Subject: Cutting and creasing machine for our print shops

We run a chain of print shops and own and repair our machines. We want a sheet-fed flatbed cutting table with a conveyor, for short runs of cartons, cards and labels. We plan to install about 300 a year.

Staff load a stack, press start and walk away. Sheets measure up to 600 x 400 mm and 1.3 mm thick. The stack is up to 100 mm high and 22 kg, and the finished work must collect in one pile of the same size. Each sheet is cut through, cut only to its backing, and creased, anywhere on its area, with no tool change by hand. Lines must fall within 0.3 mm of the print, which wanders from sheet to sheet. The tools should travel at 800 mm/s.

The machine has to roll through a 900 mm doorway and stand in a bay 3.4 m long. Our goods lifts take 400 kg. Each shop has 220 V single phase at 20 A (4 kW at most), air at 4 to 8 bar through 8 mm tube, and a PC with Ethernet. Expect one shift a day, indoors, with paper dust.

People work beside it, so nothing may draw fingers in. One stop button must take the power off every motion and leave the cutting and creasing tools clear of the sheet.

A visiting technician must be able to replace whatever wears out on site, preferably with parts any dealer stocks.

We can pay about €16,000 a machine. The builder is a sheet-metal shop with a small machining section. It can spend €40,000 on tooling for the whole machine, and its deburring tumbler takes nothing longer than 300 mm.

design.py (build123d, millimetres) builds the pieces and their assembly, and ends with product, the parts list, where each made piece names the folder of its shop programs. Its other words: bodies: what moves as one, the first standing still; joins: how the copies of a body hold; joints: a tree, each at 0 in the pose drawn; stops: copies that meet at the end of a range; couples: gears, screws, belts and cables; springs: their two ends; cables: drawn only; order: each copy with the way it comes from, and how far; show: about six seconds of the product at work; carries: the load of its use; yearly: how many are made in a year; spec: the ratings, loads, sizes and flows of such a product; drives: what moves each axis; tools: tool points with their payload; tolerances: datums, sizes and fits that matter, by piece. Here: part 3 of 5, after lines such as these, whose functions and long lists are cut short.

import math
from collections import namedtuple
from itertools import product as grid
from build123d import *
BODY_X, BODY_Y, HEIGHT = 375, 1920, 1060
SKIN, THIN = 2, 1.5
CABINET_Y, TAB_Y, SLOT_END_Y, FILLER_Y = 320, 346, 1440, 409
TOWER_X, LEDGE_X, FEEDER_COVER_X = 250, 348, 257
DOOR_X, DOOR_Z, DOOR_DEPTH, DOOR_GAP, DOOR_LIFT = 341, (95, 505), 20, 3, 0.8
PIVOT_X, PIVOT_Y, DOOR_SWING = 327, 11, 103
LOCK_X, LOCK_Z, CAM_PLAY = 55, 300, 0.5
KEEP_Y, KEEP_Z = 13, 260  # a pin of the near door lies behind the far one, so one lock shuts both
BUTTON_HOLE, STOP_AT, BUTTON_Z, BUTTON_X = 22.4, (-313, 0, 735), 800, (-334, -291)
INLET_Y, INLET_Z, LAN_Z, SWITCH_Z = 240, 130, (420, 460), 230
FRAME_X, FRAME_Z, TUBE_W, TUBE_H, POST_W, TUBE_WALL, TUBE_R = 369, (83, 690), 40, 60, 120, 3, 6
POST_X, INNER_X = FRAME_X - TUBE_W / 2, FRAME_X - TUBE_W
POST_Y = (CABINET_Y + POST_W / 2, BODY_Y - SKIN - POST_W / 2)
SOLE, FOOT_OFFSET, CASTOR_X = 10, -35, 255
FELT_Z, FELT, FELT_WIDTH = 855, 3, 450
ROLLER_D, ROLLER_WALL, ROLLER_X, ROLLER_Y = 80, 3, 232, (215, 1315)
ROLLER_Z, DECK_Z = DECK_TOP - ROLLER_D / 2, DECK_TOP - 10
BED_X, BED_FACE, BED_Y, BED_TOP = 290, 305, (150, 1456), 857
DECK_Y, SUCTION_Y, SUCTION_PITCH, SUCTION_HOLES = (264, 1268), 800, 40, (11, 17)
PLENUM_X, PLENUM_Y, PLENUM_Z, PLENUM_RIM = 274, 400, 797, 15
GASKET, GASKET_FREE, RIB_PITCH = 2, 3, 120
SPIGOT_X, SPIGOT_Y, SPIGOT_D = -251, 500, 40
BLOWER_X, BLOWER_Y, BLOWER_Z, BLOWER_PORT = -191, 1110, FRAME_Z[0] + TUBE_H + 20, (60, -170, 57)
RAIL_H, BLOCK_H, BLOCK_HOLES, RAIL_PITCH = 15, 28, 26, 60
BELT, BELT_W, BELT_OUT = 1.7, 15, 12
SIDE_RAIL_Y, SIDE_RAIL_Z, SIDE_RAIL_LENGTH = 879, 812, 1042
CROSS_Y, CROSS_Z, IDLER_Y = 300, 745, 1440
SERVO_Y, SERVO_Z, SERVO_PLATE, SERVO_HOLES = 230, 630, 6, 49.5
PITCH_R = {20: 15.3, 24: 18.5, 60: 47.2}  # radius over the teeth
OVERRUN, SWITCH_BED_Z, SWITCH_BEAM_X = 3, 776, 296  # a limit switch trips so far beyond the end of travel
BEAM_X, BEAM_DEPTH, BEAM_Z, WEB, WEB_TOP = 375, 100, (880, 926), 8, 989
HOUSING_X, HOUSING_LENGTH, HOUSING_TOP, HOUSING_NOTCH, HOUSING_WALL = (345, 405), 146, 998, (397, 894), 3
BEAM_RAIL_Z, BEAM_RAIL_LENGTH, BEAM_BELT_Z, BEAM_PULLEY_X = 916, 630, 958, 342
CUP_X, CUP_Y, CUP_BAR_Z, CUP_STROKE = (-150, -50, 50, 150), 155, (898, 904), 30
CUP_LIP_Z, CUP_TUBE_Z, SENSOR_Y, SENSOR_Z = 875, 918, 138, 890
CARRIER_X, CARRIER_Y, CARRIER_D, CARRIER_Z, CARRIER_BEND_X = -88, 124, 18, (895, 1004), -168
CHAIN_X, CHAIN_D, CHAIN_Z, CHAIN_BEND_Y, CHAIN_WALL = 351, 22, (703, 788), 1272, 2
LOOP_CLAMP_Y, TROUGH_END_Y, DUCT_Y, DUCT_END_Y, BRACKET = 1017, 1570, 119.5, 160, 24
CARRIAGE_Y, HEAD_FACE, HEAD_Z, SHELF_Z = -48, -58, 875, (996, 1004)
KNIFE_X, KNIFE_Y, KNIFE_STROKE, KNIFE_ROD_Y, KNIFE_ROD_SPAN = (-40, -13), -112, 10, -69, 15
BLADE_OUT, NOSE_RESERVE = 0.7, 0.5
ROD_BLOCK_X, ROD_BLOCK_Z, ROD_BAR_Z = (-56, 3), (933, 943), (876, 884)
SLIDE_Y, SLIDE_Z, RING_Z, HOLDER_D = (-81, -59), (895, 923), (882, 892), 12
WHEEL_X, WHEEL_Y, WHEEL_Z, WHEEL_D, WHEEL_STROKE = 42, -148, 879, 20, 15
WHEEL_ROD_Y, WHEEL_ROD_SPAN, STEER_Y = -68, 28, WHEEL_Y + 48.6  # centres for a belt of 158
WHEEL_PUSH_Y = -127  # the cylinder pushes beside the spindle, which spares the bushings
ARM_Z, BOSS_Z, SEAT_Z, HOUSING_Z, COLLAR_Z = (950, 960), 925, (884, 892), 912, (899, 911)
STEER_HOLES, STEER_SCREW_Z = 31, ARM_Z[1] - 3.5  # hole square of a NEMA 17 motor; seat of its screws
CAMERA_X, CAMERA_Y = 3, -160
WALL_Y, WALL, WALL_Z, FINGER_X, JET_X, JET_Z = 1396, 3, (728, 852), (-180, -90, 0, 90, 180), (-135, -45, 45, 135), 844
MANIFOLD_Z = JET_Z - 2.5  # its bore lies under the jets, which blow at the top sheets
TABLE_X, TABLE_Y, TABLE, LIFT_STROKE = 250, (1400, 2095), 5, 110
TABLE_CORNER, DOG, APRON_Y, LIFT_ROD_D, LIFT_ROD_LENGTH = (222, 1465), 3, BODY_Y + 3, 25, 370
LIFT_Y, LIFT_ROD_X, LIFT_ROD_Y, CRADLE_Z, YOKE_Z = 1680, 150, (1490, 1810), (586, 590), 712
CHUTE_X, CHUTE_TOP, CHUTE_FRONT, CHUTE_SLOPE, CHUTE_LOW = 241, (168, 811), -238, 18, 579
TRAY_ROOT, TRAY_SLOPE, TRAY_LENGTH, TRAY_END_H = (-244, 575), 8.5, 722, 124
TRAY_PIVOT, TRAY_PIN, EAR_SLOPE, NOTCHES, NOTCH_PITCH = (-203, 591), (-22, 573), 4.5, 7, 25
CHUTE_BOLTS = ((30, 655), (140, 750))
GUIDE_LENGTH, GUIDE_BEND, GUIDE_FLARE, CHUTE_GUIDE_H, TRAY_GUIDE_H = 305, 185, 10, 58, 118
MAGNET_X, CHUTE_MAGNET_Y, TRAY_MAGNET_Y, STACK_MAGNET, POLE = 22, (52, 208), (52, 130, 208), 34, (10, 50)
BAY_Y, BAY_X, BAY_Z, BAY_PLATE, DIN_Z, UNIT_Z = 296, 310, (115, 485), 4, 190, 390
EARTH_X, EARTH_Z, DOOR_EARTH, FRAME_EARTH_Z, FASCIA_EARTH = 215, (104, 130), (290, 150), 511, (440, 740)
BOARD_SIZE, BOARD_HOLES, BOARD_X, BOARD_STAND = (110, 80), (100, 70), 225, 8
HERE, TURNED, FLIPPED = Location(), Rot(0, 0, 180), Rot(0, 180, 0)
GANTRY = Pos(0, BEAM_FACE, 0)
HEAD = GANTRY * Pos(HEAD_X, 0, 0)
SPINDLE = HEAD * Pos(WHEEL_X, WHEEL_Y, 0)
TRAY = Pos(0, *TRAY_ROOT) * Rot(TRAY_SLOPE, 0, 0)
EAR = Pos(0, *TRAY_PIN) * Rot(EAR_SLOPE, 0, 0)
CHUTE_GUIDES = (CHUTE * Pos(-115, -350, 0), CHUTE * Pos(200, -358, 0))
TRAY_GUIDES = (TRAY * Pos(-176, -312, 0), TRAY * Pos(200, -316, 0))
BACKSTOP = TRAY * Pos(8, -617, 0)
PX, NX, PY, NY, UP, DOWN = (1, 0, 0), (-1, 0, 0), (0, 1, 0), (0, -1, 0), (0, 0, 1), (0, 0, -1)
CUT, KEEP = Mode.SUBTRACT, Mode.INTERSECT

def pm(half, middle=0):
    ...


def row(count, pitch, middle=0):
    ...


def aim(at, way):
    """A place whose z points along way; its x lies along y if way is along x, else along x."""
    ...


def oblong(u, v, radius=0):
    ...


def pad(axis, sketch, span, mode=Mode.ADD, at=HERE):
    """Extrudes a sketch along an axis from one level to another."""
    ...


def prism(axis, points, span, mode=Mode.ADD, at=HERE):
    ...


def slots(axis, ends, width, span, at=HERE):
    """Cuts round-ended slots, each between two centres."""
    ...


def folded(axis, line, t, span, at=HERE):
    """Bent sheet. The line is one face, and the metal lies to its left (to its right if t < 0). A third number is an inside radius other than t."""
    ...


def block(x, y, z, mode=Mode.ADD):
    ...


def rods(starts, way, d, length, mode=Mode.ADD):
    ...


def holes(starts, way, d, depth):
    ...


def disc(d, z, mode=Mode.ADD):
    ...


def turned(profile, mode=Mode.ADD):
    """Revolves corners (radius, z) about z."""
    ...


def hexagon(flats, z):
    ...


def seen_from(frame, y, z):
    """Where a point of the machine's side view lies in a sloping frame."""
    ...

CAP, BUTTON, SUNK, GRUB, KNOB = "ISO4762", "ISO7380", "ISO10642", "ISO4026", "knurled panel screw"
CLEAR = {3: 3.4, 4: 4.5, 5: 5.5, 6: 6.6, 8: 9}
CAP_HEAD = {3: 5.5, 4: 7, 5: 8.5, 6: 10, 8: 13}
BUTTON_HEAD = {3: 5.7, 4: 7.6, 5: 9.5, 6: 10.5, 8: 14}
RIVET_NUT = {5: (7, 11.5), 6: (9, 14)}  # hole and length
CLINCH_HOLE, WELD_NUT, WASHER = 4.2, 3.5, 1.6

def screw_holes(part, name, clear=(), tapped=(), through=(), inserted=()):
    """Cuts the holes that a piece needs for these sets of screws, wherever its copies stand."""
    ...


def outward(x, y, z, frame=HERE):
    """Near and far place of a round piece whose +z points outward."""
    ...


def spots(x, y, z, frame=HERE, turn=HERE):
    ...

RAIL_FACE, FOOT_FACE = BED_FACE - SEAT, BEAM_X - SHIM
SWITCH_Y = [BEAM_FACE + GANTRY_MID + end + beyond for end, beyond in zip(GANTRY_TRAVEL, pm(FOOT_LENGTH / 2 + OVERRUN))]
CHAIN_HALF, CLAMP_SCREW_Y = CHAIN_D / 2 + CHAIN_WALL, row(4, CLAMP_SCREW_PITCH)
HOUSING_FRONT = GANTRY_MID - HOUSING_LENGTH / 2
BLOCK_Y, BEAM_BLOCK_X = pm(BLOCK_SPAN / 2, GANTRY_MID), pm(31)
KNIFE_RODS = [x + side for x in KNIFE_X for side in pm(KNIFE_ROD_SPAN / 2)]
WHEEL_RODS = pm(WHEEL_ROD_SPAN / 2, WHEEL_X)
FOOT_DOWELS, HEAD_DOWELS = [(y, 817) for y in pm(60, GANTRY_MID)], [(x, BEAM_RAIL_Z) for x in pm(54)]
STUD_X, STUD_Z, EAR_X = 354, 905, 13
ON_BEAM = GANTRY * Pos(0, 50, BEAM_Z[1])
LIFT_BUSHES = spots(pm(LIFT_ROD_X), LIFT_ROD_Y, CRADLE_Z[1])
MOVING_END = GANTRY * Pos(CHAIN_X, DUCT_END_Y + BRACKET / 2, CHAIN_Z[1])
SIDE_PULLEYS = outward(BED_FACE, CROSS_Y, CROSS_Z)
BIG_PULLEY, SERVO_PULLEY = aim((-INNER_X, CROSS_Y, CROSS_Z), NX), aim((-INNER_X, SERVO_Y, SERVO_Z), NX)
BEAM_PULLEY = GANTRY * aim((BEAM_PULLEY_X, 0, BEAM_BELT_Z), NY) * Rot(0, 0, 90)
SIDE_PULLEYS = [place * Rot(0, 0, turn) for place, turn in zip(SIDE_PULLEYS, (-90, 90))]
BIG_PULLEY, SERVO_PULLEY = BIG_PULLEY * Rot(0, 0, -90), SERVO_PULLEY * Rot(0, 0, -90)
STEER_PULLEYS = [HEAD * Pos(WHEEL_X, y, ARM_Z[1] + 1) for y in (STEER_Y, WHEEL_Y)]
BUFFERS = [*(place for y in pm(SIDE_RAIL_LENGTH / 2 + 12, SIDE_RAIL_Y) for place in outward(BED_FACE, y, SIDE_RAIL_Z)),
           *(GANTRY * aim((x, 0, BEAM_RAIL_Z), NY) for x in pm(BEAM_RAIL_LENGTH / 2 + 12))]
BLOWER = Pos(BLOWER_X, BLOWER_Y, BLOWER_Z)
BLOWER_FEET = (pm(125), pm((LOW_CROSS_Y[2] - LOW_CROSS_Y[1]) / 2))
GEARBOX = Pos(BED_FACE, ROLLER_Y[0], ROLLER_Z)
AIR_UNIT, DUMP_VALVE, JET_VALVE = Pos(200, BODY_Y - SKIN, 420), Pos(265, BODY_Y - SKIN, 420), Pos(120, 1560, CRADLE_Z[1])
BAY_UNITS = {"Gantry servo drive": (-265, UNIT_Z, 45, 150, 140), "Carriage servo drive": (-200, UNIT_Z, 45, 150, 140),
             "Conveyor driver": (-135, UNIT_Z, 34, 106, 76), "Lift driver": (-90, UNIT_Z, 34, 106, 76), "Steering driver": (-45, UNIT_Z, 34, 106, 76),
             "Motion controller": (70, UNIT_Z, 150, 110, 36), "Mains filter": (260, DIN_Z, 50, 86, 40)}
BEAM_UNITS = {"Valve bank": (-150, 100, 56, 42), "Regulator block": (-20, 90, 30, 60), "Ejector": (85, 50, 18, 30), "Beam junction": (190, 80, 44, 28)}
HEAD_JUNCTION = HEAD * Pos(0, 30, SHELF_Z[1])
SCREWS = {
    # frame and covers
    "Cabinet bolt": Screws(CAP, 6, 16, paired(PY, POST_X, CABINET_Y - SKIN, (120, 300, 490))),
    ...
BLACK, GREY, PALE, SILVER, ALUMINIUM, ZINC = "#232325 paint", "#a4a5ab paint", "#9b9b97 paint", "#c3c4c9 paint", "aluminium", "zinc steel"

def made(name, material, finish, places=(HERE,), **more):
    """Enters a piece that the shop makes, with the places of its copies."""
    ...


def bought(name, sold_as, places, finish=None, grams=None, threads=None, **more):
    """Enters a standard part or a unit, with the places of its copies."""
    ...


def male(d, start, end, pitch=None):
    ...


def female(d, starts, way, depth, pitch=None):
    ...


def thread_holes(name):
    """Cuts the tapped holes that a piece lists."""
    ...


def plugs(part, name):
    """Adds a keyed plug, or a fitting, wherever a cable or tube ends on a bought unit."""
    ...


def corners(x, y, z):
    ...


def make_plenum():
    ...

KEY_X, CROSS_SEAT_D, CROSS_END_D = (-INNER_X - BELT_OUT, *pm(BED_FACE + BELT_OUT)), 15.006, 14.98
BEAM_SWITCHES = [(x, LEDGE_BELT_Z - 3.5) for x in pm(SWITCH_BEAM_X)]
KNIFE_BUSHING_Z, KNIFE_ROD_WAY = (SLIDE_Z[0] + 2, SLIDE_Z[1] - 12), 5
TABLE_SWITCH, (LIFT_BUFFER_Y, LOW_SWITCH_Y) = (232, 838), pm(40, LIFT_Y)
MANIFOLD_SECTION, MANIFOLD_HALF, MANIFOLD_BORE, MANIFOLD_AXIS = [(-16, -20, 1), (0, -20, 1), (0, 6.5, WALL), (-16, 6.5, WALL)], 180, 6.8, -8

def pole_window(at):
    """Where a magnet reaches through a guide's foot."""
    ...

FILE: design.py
@made("Tray", "steel DC01", GREY, [TRAY])
def make_tray():
    x, end, corner, ear = CHUTE_X + SKIN, -TRAY_LENGTH, 2 * SKIN + 0.5, TRAY.inverse() * EAR
    cheek = [(end + corner, -corner), (end + corner, -15), (0, -46), (*seen_from(TRAY, -4, 546), 16), (*seen_from(TRAY, -4, 618), 14), (*seen_from(TRAY, -238, 603), 4), (6, -corner)]
    tabs = [(-x + corner, -3), (x - corner, -3), (x - corner, TRAY_END_H, 16), (21, TRAY_END_H, 16), (21, 28, 8), (-21, 28, 8), (-21, TRAY_END_H, 16), (-x + corner, TRAY_END_H, 16)]
    notches = [-k * NOTCH_PITCH for k in range(NOTCHES)]
    with BuildPart() as p:
        folded("x", [(0, 0), (end, 0), (end, TRAY_END_H)], SKIN, pm(x - corner))
        prism("y", tabs, (end - 5, 1), KEEP)
        folded("y", [(-x, -10), (-x, 0), (x, 0), (x, -10)], -SKIN, (end + corner, 0))
        for span in ((-x, -CHUTE_X), (CHUTE_X, x)):
            prism("x", cheek, span)
        slots("x", [((0, 14), (notches[-1], 14))], 11, pm(x), ear)
        slots("x", [((y, 0.5), (y, 12)) for y in notches], 9, pm(x), ear)
        holes([(-x, *seen_from(TRAY, *TRAY_PIVOT))], PX, CLEAR[8], 2 * x)
    return p.part


def guide_base(magnets):
    with BuildPart() as p:
        prism("z", oblong((-52, 38), (0, GUIDE_LENGTH), 10), pm(THIN / 2))
        for y in magnets:
            pole_window(Pos(MAGNET_X, y, 0))
    return p.part


@made("Chute guide base", "steel DC01", GREY, [frame * Pos(0, 0, THIN / 2) * turn for frame, turn in zip(CHUTE_GUIDES, (FLIPPED, HERE))])
def make_chute_guide_base():
    return guide_base(CHUTE_MAGNET_Y)


@made("Tray guide base", "steel DC01", GREY, [frame * Pos(0, 0, THIN / 2) * turn for frame, turn in zip(TRAY_GUIDES, (FLIPPED, HERE))])
def make_tray_guide_base():
    return guide_base(TRAY_MAGNET_Y)


def guide_wall(side, height):
    """An upright that flares outward where the sheet comes in."""
    flare = side * (GUIDE_LENGTH - GUIDE_BEND) * math.tan(math.radians(GUIDE_FLARE))
    with BuildPart() as p:
        folded("z", [(0, 0), (0, GUIDE_BEND), (flare, GUIDE_LENGTH)], -side * THIN, (THIN, height))
        ends = p.edges().group_by(Axis.Z)[-1].sort_by(Axis.Y)
        fillet([ends[0], ends[-1]], 10)
    return p.part


@made("Near chute guide", "steel DC01", GREY, CHUTE_GUIDES[:1])
def make_near_chute_guide():
    return guide_wall(-1, CHUTE_GUIDE_H)


@made("Far chute guide", "steel DC01", GREY, CHUTE_GUIDES[1:])
def make_far_chute_guide():
    return guide_wall(1, CHUTE_GUIDE_H)


@made("Near tray guide", "steel DC01", GREY, TRAY_GUIDES[:1])
def make_near_tray_guide():
    return guide_wall(-1, TRAY_GUIDE_H)


@made("Far tray guide", "steel DC01", GREY, TRAY_GUIDES[1:])
def make_far_tray_guide():
    return guide_wall(1, TRAY_GUIDE_H)


@made("Backstop", "steel DC01", "#55565c paint", [BACKSTOP * Pos(0, 0, 2)])
def make_backstop():
    half, height = 48, 212
    with BuildPart() as p:
        folded("x", [(66, 0), (0, 0), (0, height)], -THIN, pm(half))
        prism("y", [(-half, -1), (half, -1), (half, height, 10), (-half, height, 10)], (-1, 67), KEEP)
        prism("y", [(-26, -1), (26, -1), (26, 36, 8), (-26, 36, 8)], (-1, 8), CUT)
    return p.part


# ---------------------------------------------------------------- standard parts

def make_screw(kind, d, length):
    shank = [(0, -length), (0.38 * d, -length), (d / 2, 0.12 * d - length)]
    with BuildPart() as p:
        if kind == CAP:
            turned(shank + [(d / 2, 0), (CAP_HEAD[d] / 2, 0), (CAP_HEAD[d] / 2, 0.9 * d), (CAP_HEAD[d] / 2 - 0.1 * d, d), (0, d)])
        elif kind == BUTTON:
            turned(shank + [(d / 2, 0), (BUTTON_HEAD[d] / 2, 0), (BUTTON_HEAD[d] / 2, 0.08 * d), (0.7 * d, 0.55 * d, 0.6 * d), (0, 0.55 * d)])
        elif kind == SUNK:
            turned(shank + [(d / 2, -0.62 * d), (1.12 * d, 0), (0, 0)])
        elif kind == KNOB:
            turned(shank + [(d / 2, 0), (8, 0), (8, 13), (7, 14), (0, 14)])
        else:
            turned(shank + [(d / 2, 0), (0, 0)])
        top = p.part.bounding_box().max.Z
        if kind != KNOB:
            with BuildSketch(Plane.XY.offset(top)):
                RegularPolygon({CAP: 0.4, GRUB: 0.25}.get(kind, 0.3) * d, 6, major_radius=False)
            extrude(amount=-0.35 * d, mode=CUT)
    return p.part


for group, s in SCREWS.items():
    if s.kind == KNOB:
        bought(group, f"{KNOB} M{s.d}x{s.length}", s.seats, "#6f675c paint", 12, male(s.d, (0, 0, 0), (0, 0, -s.length)))
    else:
        bought(group, f"{s.kind} M{s.d}x{s.length}", s.seats, {"Filler screw": PALE, "Chute screw": GREY}.get(group, "stainless steel"))


def make_nut(d, flats, height):
    with BuildPart() as p:
        hexagon(flats, (0, height))
        disc(d, (0, height), CUT)
    return p.part


def make_ring(inside, outside, height):
    with BuildPart() as p:
        disc(outside, (0, height))
        disc(inside, (0, height), CUT)
    return p.part


def make_pin(d, length):
    with BuildPart() as p:
        disc(d, (0, length))
        chamfer(p.edges().filter_by(GeomType.CIRCLE), d / 10)
    return p.part


def make_clinch_nut():
    with BuildPart() as p:
        turned([(1.5, -0.9), (CLINCH_HOLE / 2, -0.9), (CLINCH_HOLE / 2, 0), (3.15, 0), (3.15, 1.5), (1.5, 1.5)])
    return p.part


def make_rivet_nut(d):  # flush head; the bulge that setting raises behind the wall is left off
    hole, length = RIVET_NUT[d]
    with BuildPart() as p:
        disc(hole, (-length, 0))
        disc(d, (-length, 0), CUT)
        disc(d + 0.5, (-TUBE_WALL, 0), CUT)
    return p.part


def make_stud(length, flange=0):
    with BuildPart() as p:
        turned([(0, 0), (2.5, 0), (2.5, length - 0.6), (1.9, length), (0, length)])
        if flange:
            disc(6.5, (0, flange))
    return p.part


def make_key(length):
    with BuildPart() as p:
        with BuildSketch():
            SlotOverall(length, 5)
        extrude(amount=5)
    return p.part


def under(group, depth, turn=HERE):
    """Places that far under the heads of a set of screws."""
    return [seat * Pos(0, 0, -depth) * turn for seat in SCREWS[group].seats]


def make_standoff(d, flats, length, stud):
    with BuildPart() as p:
        hexagon(flats, (0, length))
        disc(d, (-stud, 0))
        disc(d, (length - min(length - 1, 2.4 * d), length), CUT)
    return p.part


def standoff(name, d, length, stud, places):
    threads = male(d, (0, 0, 0), (0, 0, -stud)) + female(d, [(0, 0, length)], DOWN, min(length - 1, 2.4 * d))
    bought(name, f"hexagon standoff M{d}x{length}, male and female", places, "steel", round(d * d * length / 70, 1), threads, material="steel")


FEET = spots(pm(POST_X), [y + FOOT_OFFSET for y in POST_Y], 0)
PANEL_HOLES = [*(aim(point, NY) for point in (STOP_AT, *corners(BUTTON_X, 0, BUTTON_Z))), *(aim((BODY_X, INLET_Y, z), PX) for z in (SWITCH_Z, *LAN_Z))]
BEHIND = Pos(0, 0, -SKIN) * FLIPPED
INLET, LOCK = aim((BODY_X, INLET_Y, INLET_Z), PX), aim((LOCK_X, 0, LOCK_Z), NY)
# Inductive switches: where the barrel leaves its wall at the back, and how far it reaches from there
SWITCHES = [*((aim((-BED_X, y, SWITCH_BED_Z), PX), 16.5) for y in SWITCH_Y), *((GANTRY * aim((x, WEB, z), PY), 8.5) for x, z in BEAM_SWITCHES),
            (aim((0, LOW_SWITCH_Y, CRADLE_Z[0]), DOWN), 14.5), (aim((TABLE_SWITCH[0], WALL_Y - WALL, TABLE_SWITCH[1]), NY), WALL + 2.5)]
EARTH_STUDS = [aim((-DOOR_EARTH[0], SKIN, DOOR_EARTH[1]), PY), aim((DOOR_EARTH[0], SKIN, DOOR_EARTH[1]), PY) * TURNED, aim((INNER_X, POST_Y[0], FRAME_EARTH_Z), NX),
               aim((BODY_X - SKIN, *FASCIA_EARTH), NX)]
EARTH_LUGS = [under("Earth screw", 1)[0], *(place * Pos(0, 0, 0.8) for place in EARTH_STUDS)]
BLOWER_MOUNTS = spots(*BLOWER_FEET, -20, BLOWER)

CROSS_BEARINGS, IDLER_BEARINGS = outward(BED_X + 6, CROSS_Y, CROSS_Z), outward(ROLLER_X - 15, ROLLER_Y[1], ROLLER_Z)
SPINDLE_BEARINGS = spots(0, 0, (HOUSING_Z, ARM_Z[0] - 4), SPINDLE)

bought("Foot nut", "ISO4032 M16", [place * Pos(0, 0, FRAME_Z[0] - SOLE - 14.8) for place in FEET])
bought("Tray nut", "ISO4032 M8", [seat * Pos(0, 0, -SKIN) * BEHIND for seat in SCREWS["Tray screw"].seats])
bought("Earth nut", "ISO4032 M5", [under("Earth screw", 1 + BAY_PLATE, FLIPPED)[0], *under("Earth screw", 1 + SKIN, FLIPPED)[1:], *(place * Pos(0, 0, 1) for place in EARTH_LUGS[1:])])
bought("Earth stud", "weld stud M5x10", EARTH_STUDS, "brass", 2, male(5, (0, 0, 0.8), (0, 0, 10)), material="steel")
bought("Keep pin", "STUD M5x12", [aim((-DOOR_GAP / 2 - SKIN, KEEP_Y, KEEP_Z), PX)])
bought("Bay nut", "ISO4032 M5", under("Bay plate screw", CABINET_Y - BAY_Y, FLIPPED))
bought("Slot washer", "ISO7089 M6", under("Servo plate screw", WASHER))
bought("Gasket spacer", "spacer ring 4.3 x 7 x 2", under("Plenum screw", THIN + GASKET), "steel", material="steel")
bought("Clinch nut", "CLINCH M3", [*under("Chute screw", 2 * SKIN, FLIPPED), *under("Chute front screw", 2 * SKIN, FLIPPED), *under("Fixed end screw", 3 + SKIN, FLIPPED)])
bought("Weld nut", "weld nut DIN 929 M4", [*(place for group in ("Top pivot", "Bottom pivot") for place in under(group, WELD_NUT)),
                                           *(place for group in ("Mullion screw", "Guard screw", "Tower foot screw") for place in under(group, 2 * SKIN, FLIPPED))],
       BLACK, 1.4, female(4, [(0, 0, 0)], UP, WELD_NUT), material="steel")
for d, places in ((5, [*under("Rear panel screw", SKIN), *under("Panel knob", THIN)]),
                  (6, [*under("Cabinet bolt", SKIN), *under("Servo plate screw", WASHER + SERVO_PLATE), *under("Cradle screw", CRADLE_Z[1] - CRADLE_Z[0]), *BLOWER_MOUNTS])):
    bought(f"Rivet nut M{d}", f"blind rivet nut M{d}, flush head", places, "steel", None, female(d, [(0, 0, -TUBE_WALL)], DOWN, RIVET_NUT[d][1] - TUBE_WALL), material="steel")
bought("Drive key", "parallel key DIN 6885 A 5x5x30", [Pos(BED_FACE + 24, ROLLER_Y[0], ROLLER_Z + 4)], "steel", material="steel C45")
bought("Pulley key", "parallel key DIN 6885 A 5x5x16", spots(KEY_X, CROSS_Y, CROSS_Z + 4.5), "steel", material="steel C45")
bought("Chute nut", "weld nut M5", [place for y, z in CHUTE_BOLTS for place in outward(TOWER_X + SKIN, y, z)], BLACK, 2, female(5, [(0, 0, 0)], UP, 4), material="steel")
bought("Axle nut", "ISO10511 M3", [SPINDLE * aim((-11, 0, WHEEL_Z), NX)])
bought("Switch nut", "ISO4035 M8x1", [*(place for place, _ in SWITCHES), GANTRY * Pos(0, SENSOR_Y, CUP_BAR_Z[1])])
bought("Button nut", "ring nut M22x1.5", [place * BEHIND for place in PANEL_HOLES], "black plastic", 4, female(22, [(0, 0, 0)], UP, 6, 1.5))
bought("Inlet nut", "lock nut M20x1.5", [INLET * BEHIND], "black plastic", 3, female(20, [(0, 0, 0)], UP, 5, 1.5))
bought("Lock nut", "lock nut M19x1", [LOCK * BEHIND], "steel", 6, female(19, [(0, 0, 0)], UP, 4, 1))
bought("Door washer", "nylon thrust washer 4.3 x 10 x 3", spots(pm(PIVOT_X), PIVOT_Y, DOOR_Z[0]), "black plastic", material="PA6")
bought("Chute spacer", "spacer sleeve 5.3 x 16 x 9", [place for y, z in CHUTE_BOLTS for place in outward(CHUTE_X, y, z)], "blackened steel", 12, material="steel")
bought("Foot dowel", "ISO2338 4x16", [place for y, z in FOOT_DOWELS for place in outward(BEAM_X - 7, y, z, GANTRY)])
bought("Head dowel", "ISO2338 4x16", [HEAD * aim((x, CARRIAGE_Y + 7, z), NY) for x, z in HEAD_DOWELS])
bought("Knife rod", "ground shaft 4 h6 x 67", spots(KNIFE_RODS, KNIFE_ROD_Y, ROD_BAR_Z[0], HEAD), "steel", material="hardened shaft steel")
bought("Knife bushing", "linear ball bushing LM4UU", spots(KNIFE_RODS, KNIFE_ROD_Y, KNIFE_BUSHING_Z, HEAD), "steel", 2)
bought("Wheel rod", "ground shaft 6 h6 x 120", spots(WHEEL_RODS, WHEEL_ROD_Y, SEAT_Z[0], HEAD), "steel", material="hardened shaft steel")
bought("Wheel bushing", "linear ball bushing LM6LUU", spots(WHEEL_RODS, WHEEL_ROD_Y, BOSS_Z, HEAD), "steel", 16)
for ring in ("inner", "outer"):  # sealed (2RS); balls and seals are left off
    bought(f"Cross bearing {ring}", "BEARING 6002", CROSS_BEARINGS)
    bought(f"Roller bearing {ring}", "BEARING 6004", IDLER_BEARINGS)
    bought(f"Spindle bearing {ring}", "BEARING 698", SPINDLE_BEARINGS)
standoff("Bay standoff", 5, CABINET_Y - SKIN - BAY_Y - BAY_PLATE, 8, under("Bay plate screw", CABINET_Y - SKIN - BAY_Y))
standoff("Board standoff", 3, BOARD_STAND, 5, [seat * Pos(0, 0, -BOARD_STAND - 1.6) for seat in SCREWS["Board screw"].seats])
standoff("Housing standoff", 4, -HOUSING_FRONT - HOUSING_WALL, 6, [GANTRY * aim((x, 0, STUD_Z), NY) for x in pm(STUD_X)])


@bought("Levelling foot", "levelling foot 76 x M16", FEET, "chrome", 420, male(16, (0, 0, 28), (0, 0, 110), 2))
def make_levelling_foot():
    with BuildPart() as p:
        turned([(0, 0), (38, 0), (38, 5), (14, 17, 6), (11, 20), (8, 20), (8, 110), (0, 110)])
        hexagon(19, (20, 28))
    return p.part


@bought("Castor", "stem castor 50 x M12, 120 kg", spots(pm(CASTOR_X), [y - 10 for y in POST_Y], FRAME_Z[0] - SOLE), "black rubber", 380, male(12, (0, 0, 0), (0, 0, 14), 1.75))
def make_castor():  # clear of the floor once the feet are down; wheel and swivel are one solid
    with BuildPart() as p:
        disc(12, (0, 14))
        disc(46, (-14, 0))
        prism("x", [(-18, -14), (20, -14), (24, -50, 6), (6, -50, 6)], pm(17))
        rods([(-13, 15, -43)], PX, 50, 26)
    return p.part


@bought("Wheel axle", "ground shoulder screw 4 x 22, M3", [SPINDLE * aim((11, 0, WHEEL_Z), PX)], "steel", 3, male(3, (0, 0, -22), (0, 0, -28)), material="steel")
def make_wheel_axle():
    with BuildPart() as p:
        turned([(0, -28), (1.5, -28), (1.5, -22), (1.99, -22), (1.99, 0), (3.5, 0), (3.5, 3), (0, 3)])
        with BuildSketch(Plane.XY.offset(3)):
            RegularPolygon(1, 6, major_radius=False)
        extrude(amount=-2, mode=CUT)
    return p.part


# ---------------------------------------------------------------- guides and belts

RAIL_SECTION = [(-7.5, 0), (7.5, 0), (7.5, 8), (6, 9.5), (6, 11), (7.5, 12.5), (7.5, RAIL_H), (-7.5, RAIL_H), (-7.5, 12.5), (-6, 11), (-6, 9.5), (-7.5, 8)]
SIDE_GUIDE, BEAM_GUIDE = "linear guide HGR15 x 1042 with HGH15CA blocks", "linear guide HGR15 x 630 with HGH15CA blocks"
BLOCK_THREADS = female(4, corners(pm(BLOCK_HOLES / 2), pm(BLOCK_HOLES / 2), BLOCK_H), DOWN, 5)


def rail(name, length):
    with BuildPart() as p:
        prism("x", RAIL_SECTION, pm(length / 2))
        screw_holes(p, name, [name + " screw"])
    return p.part


@bought("Side rail", SIDE_GUIDE, outward(RAIL_FACE, SIDE_RAIL_Y, SIDE_RAIL_Z), "steel", 1510)
def make_side_rail():
    return rail("Side rail", SIDE_RAIL_LENGTH)


@bought("Beam rail", BEAM_GUIDE, [GANTRY * aim((0, 0, BEAM_RAIL_Z), NY)], "steel", 915)
def make_beam_rail():
    return rail("Beam rail", BEAM_RAIL_LENGTH)


@bought("Side block", SIDE_GUIDE, [place for y in BLOCK_Y for place in outward(RAIL_FACE, y, SIDE_RAIL_Z, GANTRY)], "steel", 180, BLOCK_THREADS)
@bought("Beam block", BEAM_GUIDE, [HEAD * aim((x, 0, BEAM_RAIL_Z), NY) for x in BEAM_BLOCK_X], "steel", 180, BLOCK_THREADS)
def make_block():
    with BuildPart() as p:
        block(pm(19.7), pm(17), (4.3, BLOCK_H))
        block(pm(30.7), pm(16.5), (4.3, BLOCK_H - 1))
        prism("x", [(y + math.copysign(0.04, y), z + 0.04 * (z == RAIL_H)) for y, z in RAIL_SECTION], pm(31), CUT)
        thread_holes("Side block")
    return p.part


@bought("Buffer", "polyurethane end buffer 20 x 26 x 26", BUFFERS, "#c9c750 plastic", 14)
def make_buffer():
    with BuildPart() as p:
        prism("z", oblong(pm(10), pm(13), 4), (0, 26))
        screw_holes(p, "Buffer", ["Side buffer screw"])
    return p.part


def toothed(teeth, radius, groove, z):
    """A toothed rim between two flanges."""
    flange = groove / 2
    disc(2 * radius, z)
    with BuildSketch() as grooves:
        with PolarLocations(radius - groove / 8, teeth):
            Circle(groove / 2)
    pad("z", grooves.sketch, z, CUT)
    disc(2 * radius + 2.3 * groove, (z[0] - flange, z[0]))
    disc(2 * radius + 2.3 * groove, (z[1], z[1] + flange))


def pulley(name, teeth, bore, keyed=True):
    with BuildPart() as p:
        toothed(teeth, PITCH_R[teeth], 3, pm(8.5, BELT_OUT))
        disc(20, (0, 2))
        disc(bore, (0, 22), CUT)
        if keyed:
            block((0, bore / 2 + 2.3), pm(2.5), (0, 22), CUT)
        holes([(15.3, 0, BELT_OUT)], PX, 4.2, 40)
        thread_holes(name)
    return p.part


def idler(teeth):
    with BuildPart() as p:
        toothed(teeth, PITCH_R[teeth], 3, pm(8.5, BELT_OUT))
        disc(16.08, (0, 22), CUT)
        disc(19.1, (21, 22), CUT)
    return p.part


SET_THREAD, KEY_THREAD = (female(4, [(15.3, 0, BELT_OUT)], NX, depth) for depth in (10, 5.5))
SIDE_IDLERS, BEAM_IDLER = outward(BED_FACE, IDLER_Y, CROSS_Z), [GANTRY * aim((-BEAM_PULLEY_X, 0, BEAM_BELT_Z), NY)]
SIDE_IDLER_UNIT, BEAM_IDLER_UNIT = (f"idler pulley HTD 5M, {teeth} teeth, with ball bearings" for teeth in (24, 20))


@bought("Side pulley", "timing pulley HTD 5M, 24 teeth, bore 15 with keyway", SIDE_PULLEYS, ALUMINIUM, 55, KEY_THREAD)
def make_side_pulley():
    return pulley("Side pulley", 24, 15)


@bought("Big pulley", "timing pulley HTD 5M, 60 teeth, bore 15 with keyway", [BIG_PULLEY], ALUMINIUM, 370, KEY_THREAD)
def make_big_pulley():
    return pulley("Big pulley", 60, 15)


@bought("Servo pulley", "timing pulley HTD 5M, 20 teeth, bore 14", [SERVO_PULLEY, BEAM_PULLEY], ALUMINIUM, 36, SET_THREAD)
def make_servo_pulley():
    return pulley("Servo pulley", 20, 14, keyed=False)


@bought("Side idler", SIDE_IDLER_UNIT, SIDE_IDLERS, ALUMINIUM, 55)
def make_side_idler():
    return idler(24)


@bought("Beam idler", BEAM_IDLER_UNIT, BEAM_IDLER, ALUMINIUM, 36)
def make_beam_idler():
    return idler(20)


@bought("Side idler stud", SIDE_IDLER_UNIT, SIDE_IDLERS, "steel", 30, female(6, [(0, 0, 0)], UP, 18))
@bought("Beam idler stud", BEAM_IDLER_UNIT, BEAM_IDLER, "steel", 30, female(6, [(0, 0, 0)], UP, 18))
def make_idler_stud():
    with BuildPart() as p:
        turned([(0, 0), (9.5, 0), (9.5, 1.95), (8, 1.95), (8, 21.05), (9.5, 21.05), (9.5, 22), (0, 22)])
        thread_holes("Side idler stud")
    return p.part


def endless(axis, a, ra, b, rb, t, span):
    """A belt of thickness t round two wheels. Its teeth are left off."""
    run = Vector(b) - Vector(a)
    lean = math.degrees(math.acos((ra - rb) / run.length))
    out = [run.normalized().rotate(Axis.Z, turn) for turn in (lean, -lean)]
    with BuildPart() as p:
        for grow, mode in ((t, Mode.ADD), (0, CUT)):
            touch = [Vector(centre) + way * (r + grow) for centre, r, way in ((a, ra, out[0]), (b, rb, out[0]), (b, rb, out[1]), (a, ra, out[1]))]
            with BuildSketch() as loop:
                with BuildLine():
                    Line(touch[0], touch[1])
                    ThreePointArc(touch[1], Vector(b) + run.normalized() * (rb + grow), touch[2])
                    Line(touch[2], touch[3])
                    ThreePointArc(touch[3], Vector(a) - run.normalized() * (ra + grow), touch[0])
                make_face()
            pad(axis, loop.sketch, span, mode)
    return p.part


# The side belts and the beam belt are open lengths whose ends meet in the clamps; they are drawn closed
@bought("Side belt", "steel-cord timing belt HTD 5M x 15, 2400 long", spots(pm(BED_FACE + BELT_OUT), 0, CROSS_Z), "black rubber", 145, material="TPU")
def make_side_belt():
    return endless("x", (CROSS_Y, 0), PITCH_R[24], (IDLER_Y, 0), PITCH_R[24], BELT, pm(BELT_W / 2))


@bought("Reduction belt", "timing belt HTD 5M x 15, 475 long", [Pos(-INNER_X - BELT_OUT, 0, 0)], "black rubber", 28, material="rubber CR")
def make_reduction_belt():
    return endless("x", (CROSS_Y, CROSS_Z), PITCH_R[60], (SERVO_Y, SERVO_Z), PITCH_R[20], BELT, pm(BELT_W / 2))


@bought("Beam belt", "steel-cord timing belt HTD 5M x 15, 1470 long", [GANTRY * Pos(0, -BELT_OUT, BEAM_BELT_Z)], "black rubber", 90, material="TPU")
def make_beam_belt():
    return endless("y", (-BEAM_PULLEY_X, 0), PITCH_R[20], (BEAM_PULLEY_X, 0), PITCH_R[20], BELT, pm(BELT_W / 2))


@bought("Felt belt", "polyester conveyor felt 450 x 2460 x 3, finger-spliced on the machine", [Pos(0, 0, ROLLER_Z)], "#6b6a70 paint", 1500, material="felt")
def make_felt_belt():
    return endless("x", (ROLLER_Y[0], 0), ROLLER_D / 2, (ROLLER_Y[1], 0), ROLLER_D / 2, FELT, pm(FELT_WIDTH / 2))


STEER_R = {20: 6.1, 40: 12.5}


def steering_pulley(name, teeth, hub, bore):
    with BuildPart() as p:
        toothed(teeth, STEER_R[teeth], 1.2, (0.6, 8.4))
        disc(hub, (9, 15))
        disc(bore, (0, 15), CUT)
        thread_holes(name)
    return p.part


@bought("Stepper pulley", "timing pulley GT2, 20 teeth, bore 5", STEER_PULLEYS[:1], ALUMINIUM, 5, female(3, [(6.5, 0, 12)], NX, 5))
def make_stepper_pulley():
    return steering_pulley("Stepper pulley", 20, 13, 5)


@bought("Spindle pulley", "timing pulley GT2, 40 teeth, bore 8", STEER_PULLEYS[1:], ALUMINIUM, 13, female(3, [(8, 0, 12)], NX, 5))
def make_spindle_pulley():
    return steering_pulley("Spindle pulley", 40, 16, 8)


@bought("Steering belt", "timing belt GT2 x 6, 158 long", [HEAD * Pos(WHEEL_X, 0, ARM_Z[1] + 5.5)], "black rubber", 1.3, material="rubber CR")
def make_steering_belt():
    return endless("z", (0, WHEEL_Y), STEER_R[40], (0, STEER_Y), STEER_R[20], 0.8, pm(3))


FLANGE_UNITS = [aim((-BED_X, ROLLER_Y[0], ROLLER_Z), PX), aim((BED_X, ROLLER_Y[0], ROLLER_Z), NX) * TURNED]


@bought("Flange housing", "flange bearing unit UFL004", FLANGE_UNITS, "zinc steel", 130)
def make_flange_housing():
    with BuildPart() as p:
        prism("z", [(-54, 0, 9.5), (0, -32, 27), (54, 0, 9.5), (0, 32, 27)], (0, 11))
        disc(52, (0, 20))
        disc(30.08, (0, 20), CUT)
        holes(corners(pm(35.5), 0, 0), UP, 10, 11)
    return p.part


@bought("Flange insert", "flange bearing unit UFL004", FLANGE_UNITS, "steel", 80, female(5, [(0, 16, 25)], NY, 7))
def make_flange_insert():
    with BuildPart() as p:
        turned([(10, 2), (15, 2), (15, 20.05), (16, 20.05), (16, 30), (10, 30)])
        thread_holes("Flange insert")
    return p.part


@bought("Lift bush", "flanged linear ball bushing LMF25LUU", LIFT_BUSHES, "steel", 560)
def make_lift_bush():
    bore = LIFT_ROD_D / 2 + 0.02
    with BuildPart() as p:
        turned([(bore, -104), (20, -104), (20, 0), (31, 0), (31, 8), (bore, 8)])
        screw_holes(p, "Lift bush", ["Lift bush screw"])
    return p.part


@bought("Lift rod", f"ground shaft {LIFT_ROD_D} h6 x {LIFT_ROD_LENGTH}, one end tapped M6", spots(pm(LIFT_ROD_X), LIFT_ROD_Y, FELT_Z - TABLE - LIFT_ROD_LENGTH), "steel", None,
        female(6, [(0, 0, LIFT_ROD_LENGTH)], DOWN, 18), material="hardened shaft steel")
def make_lift_rod():
    with BuildPart() as p:
        disc(LIFT_ROD_D, (0, LIFT_ROD_LENGTH))
        chamfer(p.edges().filter_by(GeomType.CIRCLE), 1)
        thread_holes("Lift rod")
    return p.part


# ---------------------------------------------------------------- motors and cylinders

GANTRY_SERVO = "AC servo motor 60 mm, 220 V 400 W, 1.27 Nm, 17-bit encoder"
CARRIAGE_SERVO = "AC servo motor 60 mm, high inertia 0.56 kg cm2, 220 V 400 W, 1.27 Nm, 17-bit encoder"  # the head is 22 times its rotor, of 30 allowed
GANTRY_SERVO_AT, CARRIAGE_SERVO_AT = [SERVO_PULLEY * Pos(0, 0, -SERVO_PLATE)], [BEAM_PULLEY * Pos(0, 0, -WEB)]


def servo(name, length, encoder=0):
    with BuildPart() as p:
        prism("z", oblong(pm(30), pm(30), 3), (-length, 0))
        disc(42, (-length - encoder, 0))
        for x, y in grid(pm(25), pm(25)):
            block(pm(5.5, x), pm(5.5, y), (-length, -6), CUT)
        disc(50, (0, 3))
        disc(14.06, (-40, 3), CUT)
        holes(corners(pm(SERVO_HOLES / 2), pm(SERVO_HOLES / 2), 0), DOWN, 5.5, 6)
        plugs(p, name)
    return p.part


@bought("Gantry servo", GANTRY_SERVO, GANTRY_SERVO_AT, "black plastic", 1220)
def make_gantry_servo():
    return servo("Gantry servo", 104)


@bought("Carriage servo", CARRIAGE_SERVO, CARRIAGE_SERVO_AT, "black plastic", 1120)
def make_carriage_servo():
    return servo("Carriage servo", 76, encoder=9)


def motor_shaft(d, z, flat, flat_from):
    with BuildPart() as p:
        disc(d, z)
        block((flat, d), pm(d), (flat_from, z[1]), CUT)
    return p.part


@bought("Gantry servo shaft", GANTRY_SERVO, GANTRY_SERVO_AT, "steel", 80)
@bought("Carriage servo shaft", CARRIAGE_SERVO, CARRIAGE_SERVO_AT, "steel", 80)
def make_servo_shaft():
    return motor_shaft(14, (-39.95, 30), 6, 10)


def stepper(name, side, length, pilot, shaft):
    half, cut = side / 2, side / 2 - side / 12
    with BuildPart() as p:
        prism("z", [(half, -cut), (half, cut), (cut, half), (-cut, half), (-half, cut), (-half, -cut), (-cut, -half), (cut, -half)], (-length, 0))
        disc(pilot, (0, 1.6))
        disc(shaft + 0.06, (-25, 1.6), CUT)
        thread_holes(name)
        plugs(p, name)
    return p.part


STEERING_MOTOR, STEERING_AT = "stepper motor NEMA 17, 24 V 1.3 A, 0.28 Nm, with index encoder", [HEAD * Pos(WHEEL_X, STEER_Y, ARM_Z[0])]
LIFT_DRIVE, LIFT_AT = "lead screw Tr12x2 with nut on a NEMA 23 stepper motor, 24 V 2.8 A, 1.2 Nm", [Pos(0, LIFT_Y, CRADLE_Z[0])]
CONVEYOR_DRIVE = "worm gearmotor 20:1, bore 14, with NEMA 23 stepper, 24 V 4 A, 10 Nm"


@bought("Steering motor", STEERING_MOTOR, STEERING_AT, "black plastic", 225, female(3, corners(pm(STEER_HOLES / 2), pm(STEER_HOLES / 2), 0), DOWN, 5))
def make_steering_motor():
    return stepper("Steering motor", 42, 34, 22, 5)


@bought("Steering motor shaft", STEERING_MOTOR, STEERING_AT, "steel", 8)
def make_steering_motor_shaft():
    return motor_shaft(5, (-24.95, 26), 2, 10)


@bought("Lift motor", LIFT_DRIVE, LIFT_AT, "black plastic", 1020, female(4, corners(pm(23.57), pm(23.57), 0), DOWN, 8))
def make_lift_motor():
    return stepper("Lift motor", 57, 76, 38.1, 12)


@bought("Lift screw", LIFT_DRIVE, LIFT_AT, "steel", 155)
def make_lift_screw():
    with BuildPart() as p:
        disc(12, (-24.95, FELT_Z - TABLE - LIFT_STROKE - 3 - CRADLE_Z[0]))
    return p.part


@bought("Lift nut", LIFT_DRIVE, [Pos(0, LIFT_Y, YOKE_Z)], "brass", 55, female(3, corners(pm(14), 0, 0), DOWN, 5))
def make_lift_nut():
    with BuildPart() as p:
        turned([(6.03, -5), (18, -5), (18, 0), (9, 0), (9, 20), (6.03, 20)])
        thread_holes("Lift nut")
    return p.part


@bought("Lift buffer", "rubber buffer 15 x 12, M4 stud", [Pos(0, LIFT_BUFFER_Y, CRADLE_Z[1])], "black rubber", 4, male(4, (0, 0, 0), (0, 0, -6)))
def make_lift_buffer():
    with BuildPart() as p:
        disc(15, (0, YOKE_Z - LIFT_STROKE - CRADLE_Z[1]))
        disc(4, (-6, 0))
    return p.part


@bought("Conveyor gearmotor", CONVEYOR_DRIVE, [GEARBOX], "#3f5f8f paint", 2300, female(6, corners(0, pm(25), -42), PX, 12))
def make_conveyor_gearmotor():
    with BuildPart() as p:
        prism("x", [(-48, -52, 4), (38, -52, 4), (38, 38, 24), (-48, 38, 24)], (0, 60))
        prism("z", oblong((1.5, 58.5), pm(28.5, -22), 5), (-135, -52))
        holes([(0, 0, 0)], PX, 25.08, 60)
        thread_holes("Conveyor gearmotor")
        plugs(p, "Conveyor gearmotor")
    return p.part


@bought("Conveyor output", CONVEYOR_DRIVE, [GEARBOX], "steel", 150)
def make_conveyor_output():
    with BuildPart() as p:
        rods([(0.5, 0, 0)], PX, 25, 59)
        holes([(0, 0, 0)], PX, 14, 60)
        block((0, 60), pm(2.5), (0, 9.3), CUT)
    return p.part


KNIFE_CYLINDER, KNIFE_CYLINDERS = "air cylinder 10 x 10, spring return", spots(KNIFE_X, KNIFE_ROD_Y, ROD_BLOCK_Z[1], HEAD)
WHEEL_CYLINDER, WHEEL_CYLINDER_AT = "compact air cylinder 16 x 15", [HEAD * Pos(WHEEL_X, WHEEL_PUSH_Y, SHELF_Z[1])]
CUP_CYLINDER, CUP_CYLINDER_AT = "twin-rod air cylinder 16 x 30", [GANTRY * Pos(0, BEAM_DEPTH + 10.5, CUP_BAR_Z[1])]
KNIFE_REACH, WHEEL_REACH = SLIDE_Z[1] - ROD_BLOCK_Z[1], ARM_Z[1] - SHELF_Z[1]


@bought("Knife cylinder", KNIFE_CYLINDER, KNIFE_CYLINDERS, "stainless steel", 18, male(8, (0, 0, 0), (0, 0, -8), 1))
def make_knife_cylinder():
    with BuildPart() as p:
        turned([(2.03, -8), (4, -8), (4, 0), (6, 0), (6, 40), (0, 40), (0, 9 + KNIFE_STROKE), (5, 9 + KNIFE_STROKE), (5, 4), (2.03, 4)])
    return p.part


@bought("Knife piston", KNIFE_CYLINDER, KNIFE_CYLINDERS, "steel", 6, male(4, (0, 0, KNIFE_REACH), (0, 0, KNIFE_REACH - 6)))
def make_knife_piston():
    with BuildPart() as p:
        disc(4, (KNIFE_REACH - 6, 4 + KNIFE_STROKE))
        disc(9.94, (4 + KNIFE_STROKE, 9 + KNIFE_STROKE))
    return p.part


@bought("Wheel cylinder", WHEEL_CYLINDER, WHEEL_CYLINDER_AT, ALUMINIUM, 55)
def make_wheel_cylinder():
    with BuildPart() as p:
        prism("z", oblong(pm(14.5), pm(14.5), 4), (0, 34))
        disc(6.06, (0, 6), CUT)
        disc(16, (6, 12 + WHEEL_STROKE), CUT)
        screw_holes(p, "Wheel cylinder", ["Wheel cylinder screw"])
    return p.part


@bought("Wheel piston", WHEEL_CYLINDER, WHEEL_CYLINDER_AT, "steel", 18, male(4, (0, 0, WHEEL_REACH), (0, 0, WHEEL_REACH - 8)))
def make_wheel_piston():
    with BuildPart() as p:
        disc(4, (WHEEL_REACH - 8, WHEEL_REACH))
        disc(6, (WHEEL_REACH, 6 + WHEEL_STROKE))
        disc(15.94, (6 + WHEEL_STROKE, 12 + WHEEL_STROKE))
    return p.part


@bought("Cup cylinder", CUP_CYLINDER, CUP_CYLINDER_AT, ALUMINIUM, 200)
def make_cup_cylinder():
    with BuildPart() as p:
        block(pm(27), pm(10.5), (9, 84))
        holes(corners(pm(11), 0, 9), UP, 8.06, 30)
        holes(corners(pm(11), 0, 39), UP, 16, 6 + CUP_STROKE)
        screw_holes(p, "Cup cylinder", ["Cup cylinder screw"])
    return p.part


@bought("Cup piston", CUP_CYLINDER, CUP_CYLINDER_AT, "steel", 75, female(4, corners(pm(20), 0.5, 0), UP, 8))
def make_cup_piston():
    with BuildPart() as p:
        block(pm(26), pm(9), (0, 8))
        rods(corners(pm(11), 0, 8), UP, 8, 31 + CUP_STROKE)
        rods(corners(pm(11), 0, 39 + CUP_STROKE), UP, 15.94, 6)
        thread_holes("Cup piston")
    return p.part


@bought("Suction cup", "silicone bellows cup 25 on an M6 stem, with a valve that shuts when no sheet covers it", spots(CUP_X, CUP_Y, CUP_BAR_Z[0], GANTRY), "#d8dde2 plastic", 9, male(6, (0, 0, 0), (0, 0, 8)))
def make_suction_cup():
    lip = CUP_LIP_Z - CUP_BAR_Z[0]
    with BuildPart() as p:
        turned([(1, 16), (1, lip + 5), (11.5, lip), (12.5, lip), (6, lip + 5.5), (10, lip + 8.5), (6, lip + 11.5), (6, 0), (3, 0), (3, 8), (2, 8), (2, 16)])
    return p.part


@bought("Cup elbow", "push-in elbow for 4 mm tube", spots(CUP_X[0], CUP_Y, CUP_TUBE_Z, GANTRY), "black plastic", 3)
@bought("Cup tee", "push-in tee for 4 mm tube", spots(CUP_X[1:], CUP_Y, CUP_TUBE_Z, GANTRY), "black plastic", 4)
def make_branch(tee=True):
    with BuildPart() as p:
        disc(8, (-11, 0))
        rods([(-13 if tee else -5, 0, 0)], PX, 9, 26 if tee else 18)
        holes([(-13 if tee else -2, 0, 0)], PX, 4.2, 26)
        disc(2.5, (-4, 0), CUT)
        disc(3.97, (-11, -4), CUT)
    return p.part


# ---------------------------------------------------------------- tools and camera

HOLDER, HOLDERS = "drag knife holder 12 with carbide blade J201", spots(KNIFE_X, KNIFE_Y, RING_Z[1], HEAD)
# The holder's nose rides on the sheet with stroke to spare, and the depth knob sets how far the point stands out of it.
NOSE = FELT_Z - NOSE_RESERVE + KNIFE_STROKE - RING_Z[1]
TIP = NOSE - BLADE_OUT
C_MOUNT = 25.4  # 1-32 UN
CAMERA, CAMERA_AT = "GigE camera 29 x 29, 24 V 3 W, with lens and ring light", [HEAD * Pos(CAMERA_X, CAMERA_Y, SHELF_Z[0])]


@bought("Blade holder", HOLDER, HOLDERS, ALUMINIUM, 14)
def make_blade_holder():
    with BuildPart() as p:
        turned([(1.03, NOSE), (5.5, NOSE, 1.5), (5.5, -14), (HOLDER_D / 2, -14), (HOLDER_D / 2, 0), (7, 0), (7, 22, 1.5), (0, 22), (0, TIP + 20.05), (1.03, TIP + 20.05)])
    return p.part


@bought("Depth knob", HOLDER, HOLDERS, "chrome", 3)
def make_depth_knob():
    with BuildPart() as p:
        turned([(0, 22), (3, 22), (3, 31), (5, 31), (5, 38, 1), (0, 38)])
    return p.part


@bought("Blade", HOLDER, HOLDERS, "blackened steel", 0.4)
def make_blade():
    with BuildPart() as p:
        turned([(0, TIP), (1, TIP), (1, TIP + 18.5), (0, TIP + 20)])
        prism("x", [(-1.1, TIP), (-0.75, TIP), (1.1, TIP + 1.85), (1.1, TIP - 1), (-1.1, TIP - 1)], pm(2), CUT)
        for side in (-1, 1):  # the two bevels of the edge
            prism("y", [(side * 0.02, TIP - 0.1), (side * 1.1, TIP - 0.1), (side * 1.1, TIP + 4)], pm(2), CUT)
    return p.part


@bought("Camera", CAMERA, CAMERA_AT, ALUMINIUM, 70, female(3, corners(pm(10), 0, 0), DOWN, 6) + female(C_MOUNT, [(0, 0, -50)], UP, 6, C_MOUNT / 32))
def make_camera():
    with BuildPart() as p:
        prism("z", oblong(pm(14.5), pm(14.5), 2), (-38, 0))
        disc(29, (-50, -38))
        disc(10, (0, 12))
        thread_holes("Camera")
    return p.part


@bought("Lens", CAMERA, CAMERA_AT, "black plastic", 60, male(C_MOUNT, (0, 0, -50), (0, 0, -46), C_MOUNT / 32))
def make_lens():
    with BuildPart() as p:
        turned([(0, -46), (C_MOUNT / 2, -46), (C_MOUNT / 2, -50), (14, -50), (14, -58), (15, -58), (15, -86), (11, -86), (10, -83), (0, -83)])
    return p.part


# ---------------------------------------------------------------- air

PORT_X, PORT_Y, PORT_Z = BLOWER_PORT
PORT_D = 47.8  # G1 1/2


@bought("Blower", "side-channel blower 220 V 1.5 kW, 20 kPa", [BLOWER], "#8d949a paint", 23000, female(PORT_D, corners(pm(PORT_X), PORT_Y, PORT_Z), PY, 20, 2.309))
def make_blower():
    with BuildPart() as p:
        prism("z", oblong(pm(140), pm(100), 10), (0, 4))
        block(pm(70), pm(90), (4, 120))
        rods(corners(pm(PORT_X), PORT_Y, PORT_Z), PY, 92, 280)
        rods([(0, -160, 177)], PY, 160, 265)
        rods([(0, 105, 177)], PY, 310, 100)
        fillet(p.edges().filter_by(GeomType.CIRCLE).group_by(SortBy.RADIUS)[-1].sort_by(Axis.Y)[-1], 40)
        block(pm(50), (-90, 20), (250, 300))
        screw_holes(p, "Blower", ["Blower screw"])
        thread_holes("Blower")
        plugs(p, "Blower")
    return p.part


@bought("Plenum sealant", "polyurethane sealant", [Pos(x, SUCTION_Y + y, 0) * Rot(0, 0, 90 * k) for k, (x, y) in enumerate(
    ((PLENUM_X, PLENUM_Y), (-PLENUM_X, PLENUM_Y), (-PLENUM_X, -PLENUM_Y), (PLENUM_X, -PLENUM_Y)))], "#77797c plastic", material="TPU")
def make_plenum_sealant():
    with BuildPart() as p:
        prism("z", [(-9, 0), (-9, -3), (-3, -9), (0, -9), (0, 0)], (PLENUM_Z, DECK_Z - GASKET))
        add(Pos(-PLENUM_X, -PLENUM_Y, 0) * make_plenum(), mode=CUT)
    return p.part


@bought("Blower mount", "rubber mount 30 x 20, M6", BLOWER_MOUNTS, "black rubber", 35, male(6, (0, 0, 0), (0, 0, -15)) + female(6, [(0, 0, 20)], DOWN, 8))
def make_blower_mount():
    with BuildPart() as p:
        disc(30, (0, 20))
        disc(6, (-15, 0))
        thread_holes("Blower mount")
    return p.part


FILTER, RELIEF_D = BLOWER * aim((-PORT_X, PORT_Y, PORT_Z), NY), 33.2  # G1
RELIEF_PORT, FILTER_LENGTH, SUCTION_VALVE_LENGTH, ACTUATOR = (0, 60, 70), 130, 145, (55, 130)
SUCTION_VALVE = FILTER * Pos(0, 0, FILTER_LENGTH)
HOSE_END = SUCTION_VALVE * Pos(0, 0, SUCTION_VALVE_LENGTH)


@bought("Suction filter", "inline suction filter G1 1/2, with a G1 side port", [FILTER], "black paint", 1100,
        male(PORT_D, (0, 0, 0), (0, 0, -16), 2.309) + female(RELIEF_D, [RELIEF_PORT], NY, 16, 2.309) + female(PORT_D, [(0, 0, FILTER_LENGTH)], DOWN, 20, 2.309))
def make_suction_filter():
    with BuildPart() as p:
        turned([(0, -16), (PORT_D / 2, -16), (PORT_D / 2, 0), (30, 0), (30, 10), (54, 10, 8), (54, FILTER_LENGTH, 8), (0, FILTER_LENGTH)])
        rods([RELIEF_PORT], NY, 44, 16)
        thread_holes("Suction filter")
    return p.part


@bought("Suction valve", "vacuum change-over valve 3/2, G1 1/2, air-piloted, spring return, 24 V 2 W, with hose tail 40", [SUCTION_VALVE], ALUMINIUM, 1900, male(PORT_D, (0, 0, 0), (0, 0, -16), 2.309))
def make_suction_valve():  # at rest it shuts the blower off and opens the deck to the room, so the felt can run while the blower keeps turning
    (middle, height), body = ACTUATOR, SUCTION_VALVE_LENGTH - 35
    with BuildPart() as p:
        turned([(0, -16), (PORT_D / 2, -16), (PORT_D / 2, 0), (30, 0), (30, 12), (38, 12, 4), (38, body, 4), (SPIGOT_D / 2, body), (SPIGOT_D / 2, SUCTION_VALVE_LENGTH), (17, SUCTION_VALVE_LENGTH), (17, body), (0, body)])
        rods([(0, 0, middle)], PY, 64, height)
        rods([(0, 0, middle)], PX, 48, 76)
        plugs(p, "Suction valve")
    return p.part

@bought("Relief valve", "vacuum relief valve G1, set to 18 kPa", [FILTER * aim(RELIEF_PORT, PY)], ALUMINIUM, 260, male(RELIEF_D, (0, 0, 0), (0, 0, -14), 2.309))
def make_relief_valve():  # lets cooling air into the blower when a full sheet covers the deck, or the suction valve is shut
    with BuildPart() as p:
        disc(RELIEF_D, (-14, 0))
        hexagon(41, (0, 12))
        turned([(0, 12), (20, 12), (20, 75, 5), (0, 75)])
    return p.part


@bought("Hose cuff", "hose cuff 40 with worm-drive clip", [Pos(SPIGOT_X, SPIGOT_Y, PLENUM_Z - 70) * Rot(0, 0, 90), HOSE_END * FLIPPED], "#55585c plastic", 40)
def make_hose_cuff():
    with BuildPart() as p:
        disc(46, (0, 30))
        disc(48, (10, 20))
        rods([(-12, -27, 15)], PX, 9, 24)
        disc(SPIGOT_D, (0, 30), CUT)
    return p.part


@bought("Silencer", "blower silencer G1 1/2", [BLOWER * aim((PORT_X, PORT_Y, PORT_Z), NY)], "black paint", 700, male(PORT_D, (0, 0, 0), (0, 0, -16), 2.309))
def make_silencer():
    with BuildPart() as p:
        turned([(0, -16), (PORT_D / 2, -16), (PORT_D / 2, 0), (38, 0, 5), (38, 170, 5), (18, 170), (18, 140), (0, 140)])
    return p.part


@bought("Air unit", "filter-regulator 8 bar with pressure switch, inlet for 8 mm tube", [AIR_UNIT], "#c9ccd0 paint", 480, female(5, corners(pm(20), 0, 25), NY, 10))
def make_air_unit():
    with BuildPart() as p:
        block(pm(30), (-50, 0), (-15, 38))
        rods([(0, -26, 38)], UP, 34, 42)
        rods([(0, -26, -15)], DOWN, 40, 85)
        rods([(0, 0, 0)], PY, 14, SKIN + 8)
        thread_holes("Air unit")
    return p.part


@bought("Dump valve", "dump valve 3/2, shut and exhausting without current, with silencer and three outlets, 24 V 2 W", [DUMP_VALVE], "#c9ccd0 paint", 310, female(5, corners(pm(12), 0, 25), NY, 10))
def make_dump_valve():
    with BuildPart() as p:
        block(pm(20), (-46, 0), (-15, 38))
        rods([(0, -24, 38)], UP, 30, 30)
        rods([(0, -24, -15)], DOWN, 16, 32)
        thread_holes("Dump valve")
        plugs(p, "Dump valve")
    return p.part


def make_lugged_box(name, length, depth, height):
    """A unit that stands on z = 0, with a screw lug at each end."""
    with BuildPart() as p:
        prism("z", oblong(pm(length / 2), pm(depth / 2), 2), (0, height))
        prism("z", oblong(pm(length / 2 + 10), pm(8), 3), (0, 3))
        holes(corners(pm(length / 2 + 5), 0, 0), UP, CLEAR[4], 3)
        plugs(p, name)
    return p.part


bought("Jet valve", "solenoid valve 2/2, 24 V 2 W, with throttle", [JET_VALVE], "black plastic", 110)
bought("Head junction", "bulkhead box with a motor socket, 24 V, a shielded Gigabit Ethernet coupler and three tube unions", [HEAD_JUNCTION], "#3c8a4a plastic", 90)
for unit, sold_as, finish, grams in (("Valve bank", "bank of five solenoid valves (three 3/2 with inlets of their own, one 5/2, one 2/2), 24 V 1 W each", "#d5d7da plastic", 380),
                                     ("Regulator block", "manifold of three miniature electro-pneumatic regulators, 0.2 to 8 bar by 0 to 10 V, 24 V 2 W each, with a through port", "black plastic", 330),
                                     ("Ejector", "vacuum ejector, -80 kPa", "black plastic", 45), ("Beam junction", "terminal box for valves, regulators, switches and a stepper motor, 24 V 4 A", "#3c8a4a plastic", 90)):
    bought(unit, sold_as, [ON_BEAM * Pos(BEAM_UNITS[unit][0], 0, 0)], finish, grams)

MANIFOLD_ENDS = outward(MANIFOLD_HALF, WALL_Y - WALL + MANIFOLD_AXIS, MANIFOLD_Z)


@bought("Manifold plug", "screw plug M8", MANIFOLD_ENDS[:1], "brass", 6, male(8, (0, 0, 0), (0, 0, -7)))
@bought("Manifold fitting", "push-in fitting M8 for 6 mm tube", MANIFOLD_ENDS[1:], "brass", 8, male(8, (0, 0, 0), (0, 0, -7)))
def make_fitting(bore=0):
    with BuildPart() as p:
        hexagon(11, (0, 8))
        disc(8, (-7, 0))
        if bore:
            disc(bore, (-7, 8), CUT)
    return p.part


def carrier_ring(x, z):
    prism("x", oblong(pm(11, CARRIER_Y), pm(11, z), 2), x)
    holes([(x[0], CARRIER_Y, z)], PX, CARRIER_D + 0.4, x[1] - x[0])


@bought("Carrier fixed end", "end bracket of an enclosed cable carrier 18, foot", [GANTRY], "black plastic", 8)
def make_carrier_fixed_end():
    with BuildPart() as p:
        block(pm(6, CARRIER_X + 18), pm(11, CARRIER_Y), (BEAM_Z[0] + 4, BEAM_Z[0] + 7))
        carrier_ring(pm(12, CARRIER_X), CARRIER_Z[0])
        screw_holes(p, "Carrier fixed end", ["Fixed end screw"])
    return p.part


@bought("Carrier moving end", "end bracket of an enclosed cable carrier 18, side lug", [HEAD], "black plastic", 8)
def make_carrier_moving_end():
    with BuildPart() as p:
        block(pm(12), (CARRIER_Y - 25, CARRIER_Y - 10), (SHELF_Z[1], SHELF_Z[1] + 4))
        carrier_ring(pm(12), CARRIER_Z[1])
        screw_holes(p, "Carrier moving end", ["Moving end screw"])
    return p.part


@bought("Chain moving end", "moving end bracket of an enclosed cable chain 22, with strain-relief comb", [MOVING_END], "black plastic", 12, female(3, corners(pm(10), 0, -CHAIN_HALF), UP, 5))
def make_chain_moving_end():
    with BuildPart() as p:
        prism("y", oblong(pm(CHAIN_HALF), pm(CHAIN_HALF), 1), pm(BRACKET / 2))
        holes([(0, -BRACKET / 2, 0)], PY, CHAIN_D + 0.4, BRACKET)
        thread_holes("Chain moving end")
    return p.part


# ---------------------------------------------------------------- electrics

def make_bay_unit(name):
    _, _, width, height, depth = BAY_UNITS[name]
    with BuildPart() as p:
        block(pm(width / 2), (-3, 0), pm(height / 2 + 12))
        block(pm(width / 2), (-depth, 0), pm(height / 2))
        if depth > 70:  # cooling fins and terminal strip
            for z in row(int(height / 12), 10):
                block((-width / 2, 8 - width / 2), (12 - depth, -6), pm(2.5, z), CUT)
            block((2, width / 2 - 2), (-depth - 10, -depth), pm(height / 2 - 8))
        holes(corners(0, 0, pm(height / 2 + 6)), NY, CLEAR[4], 3)
        plugs(p, name)
    return p.part
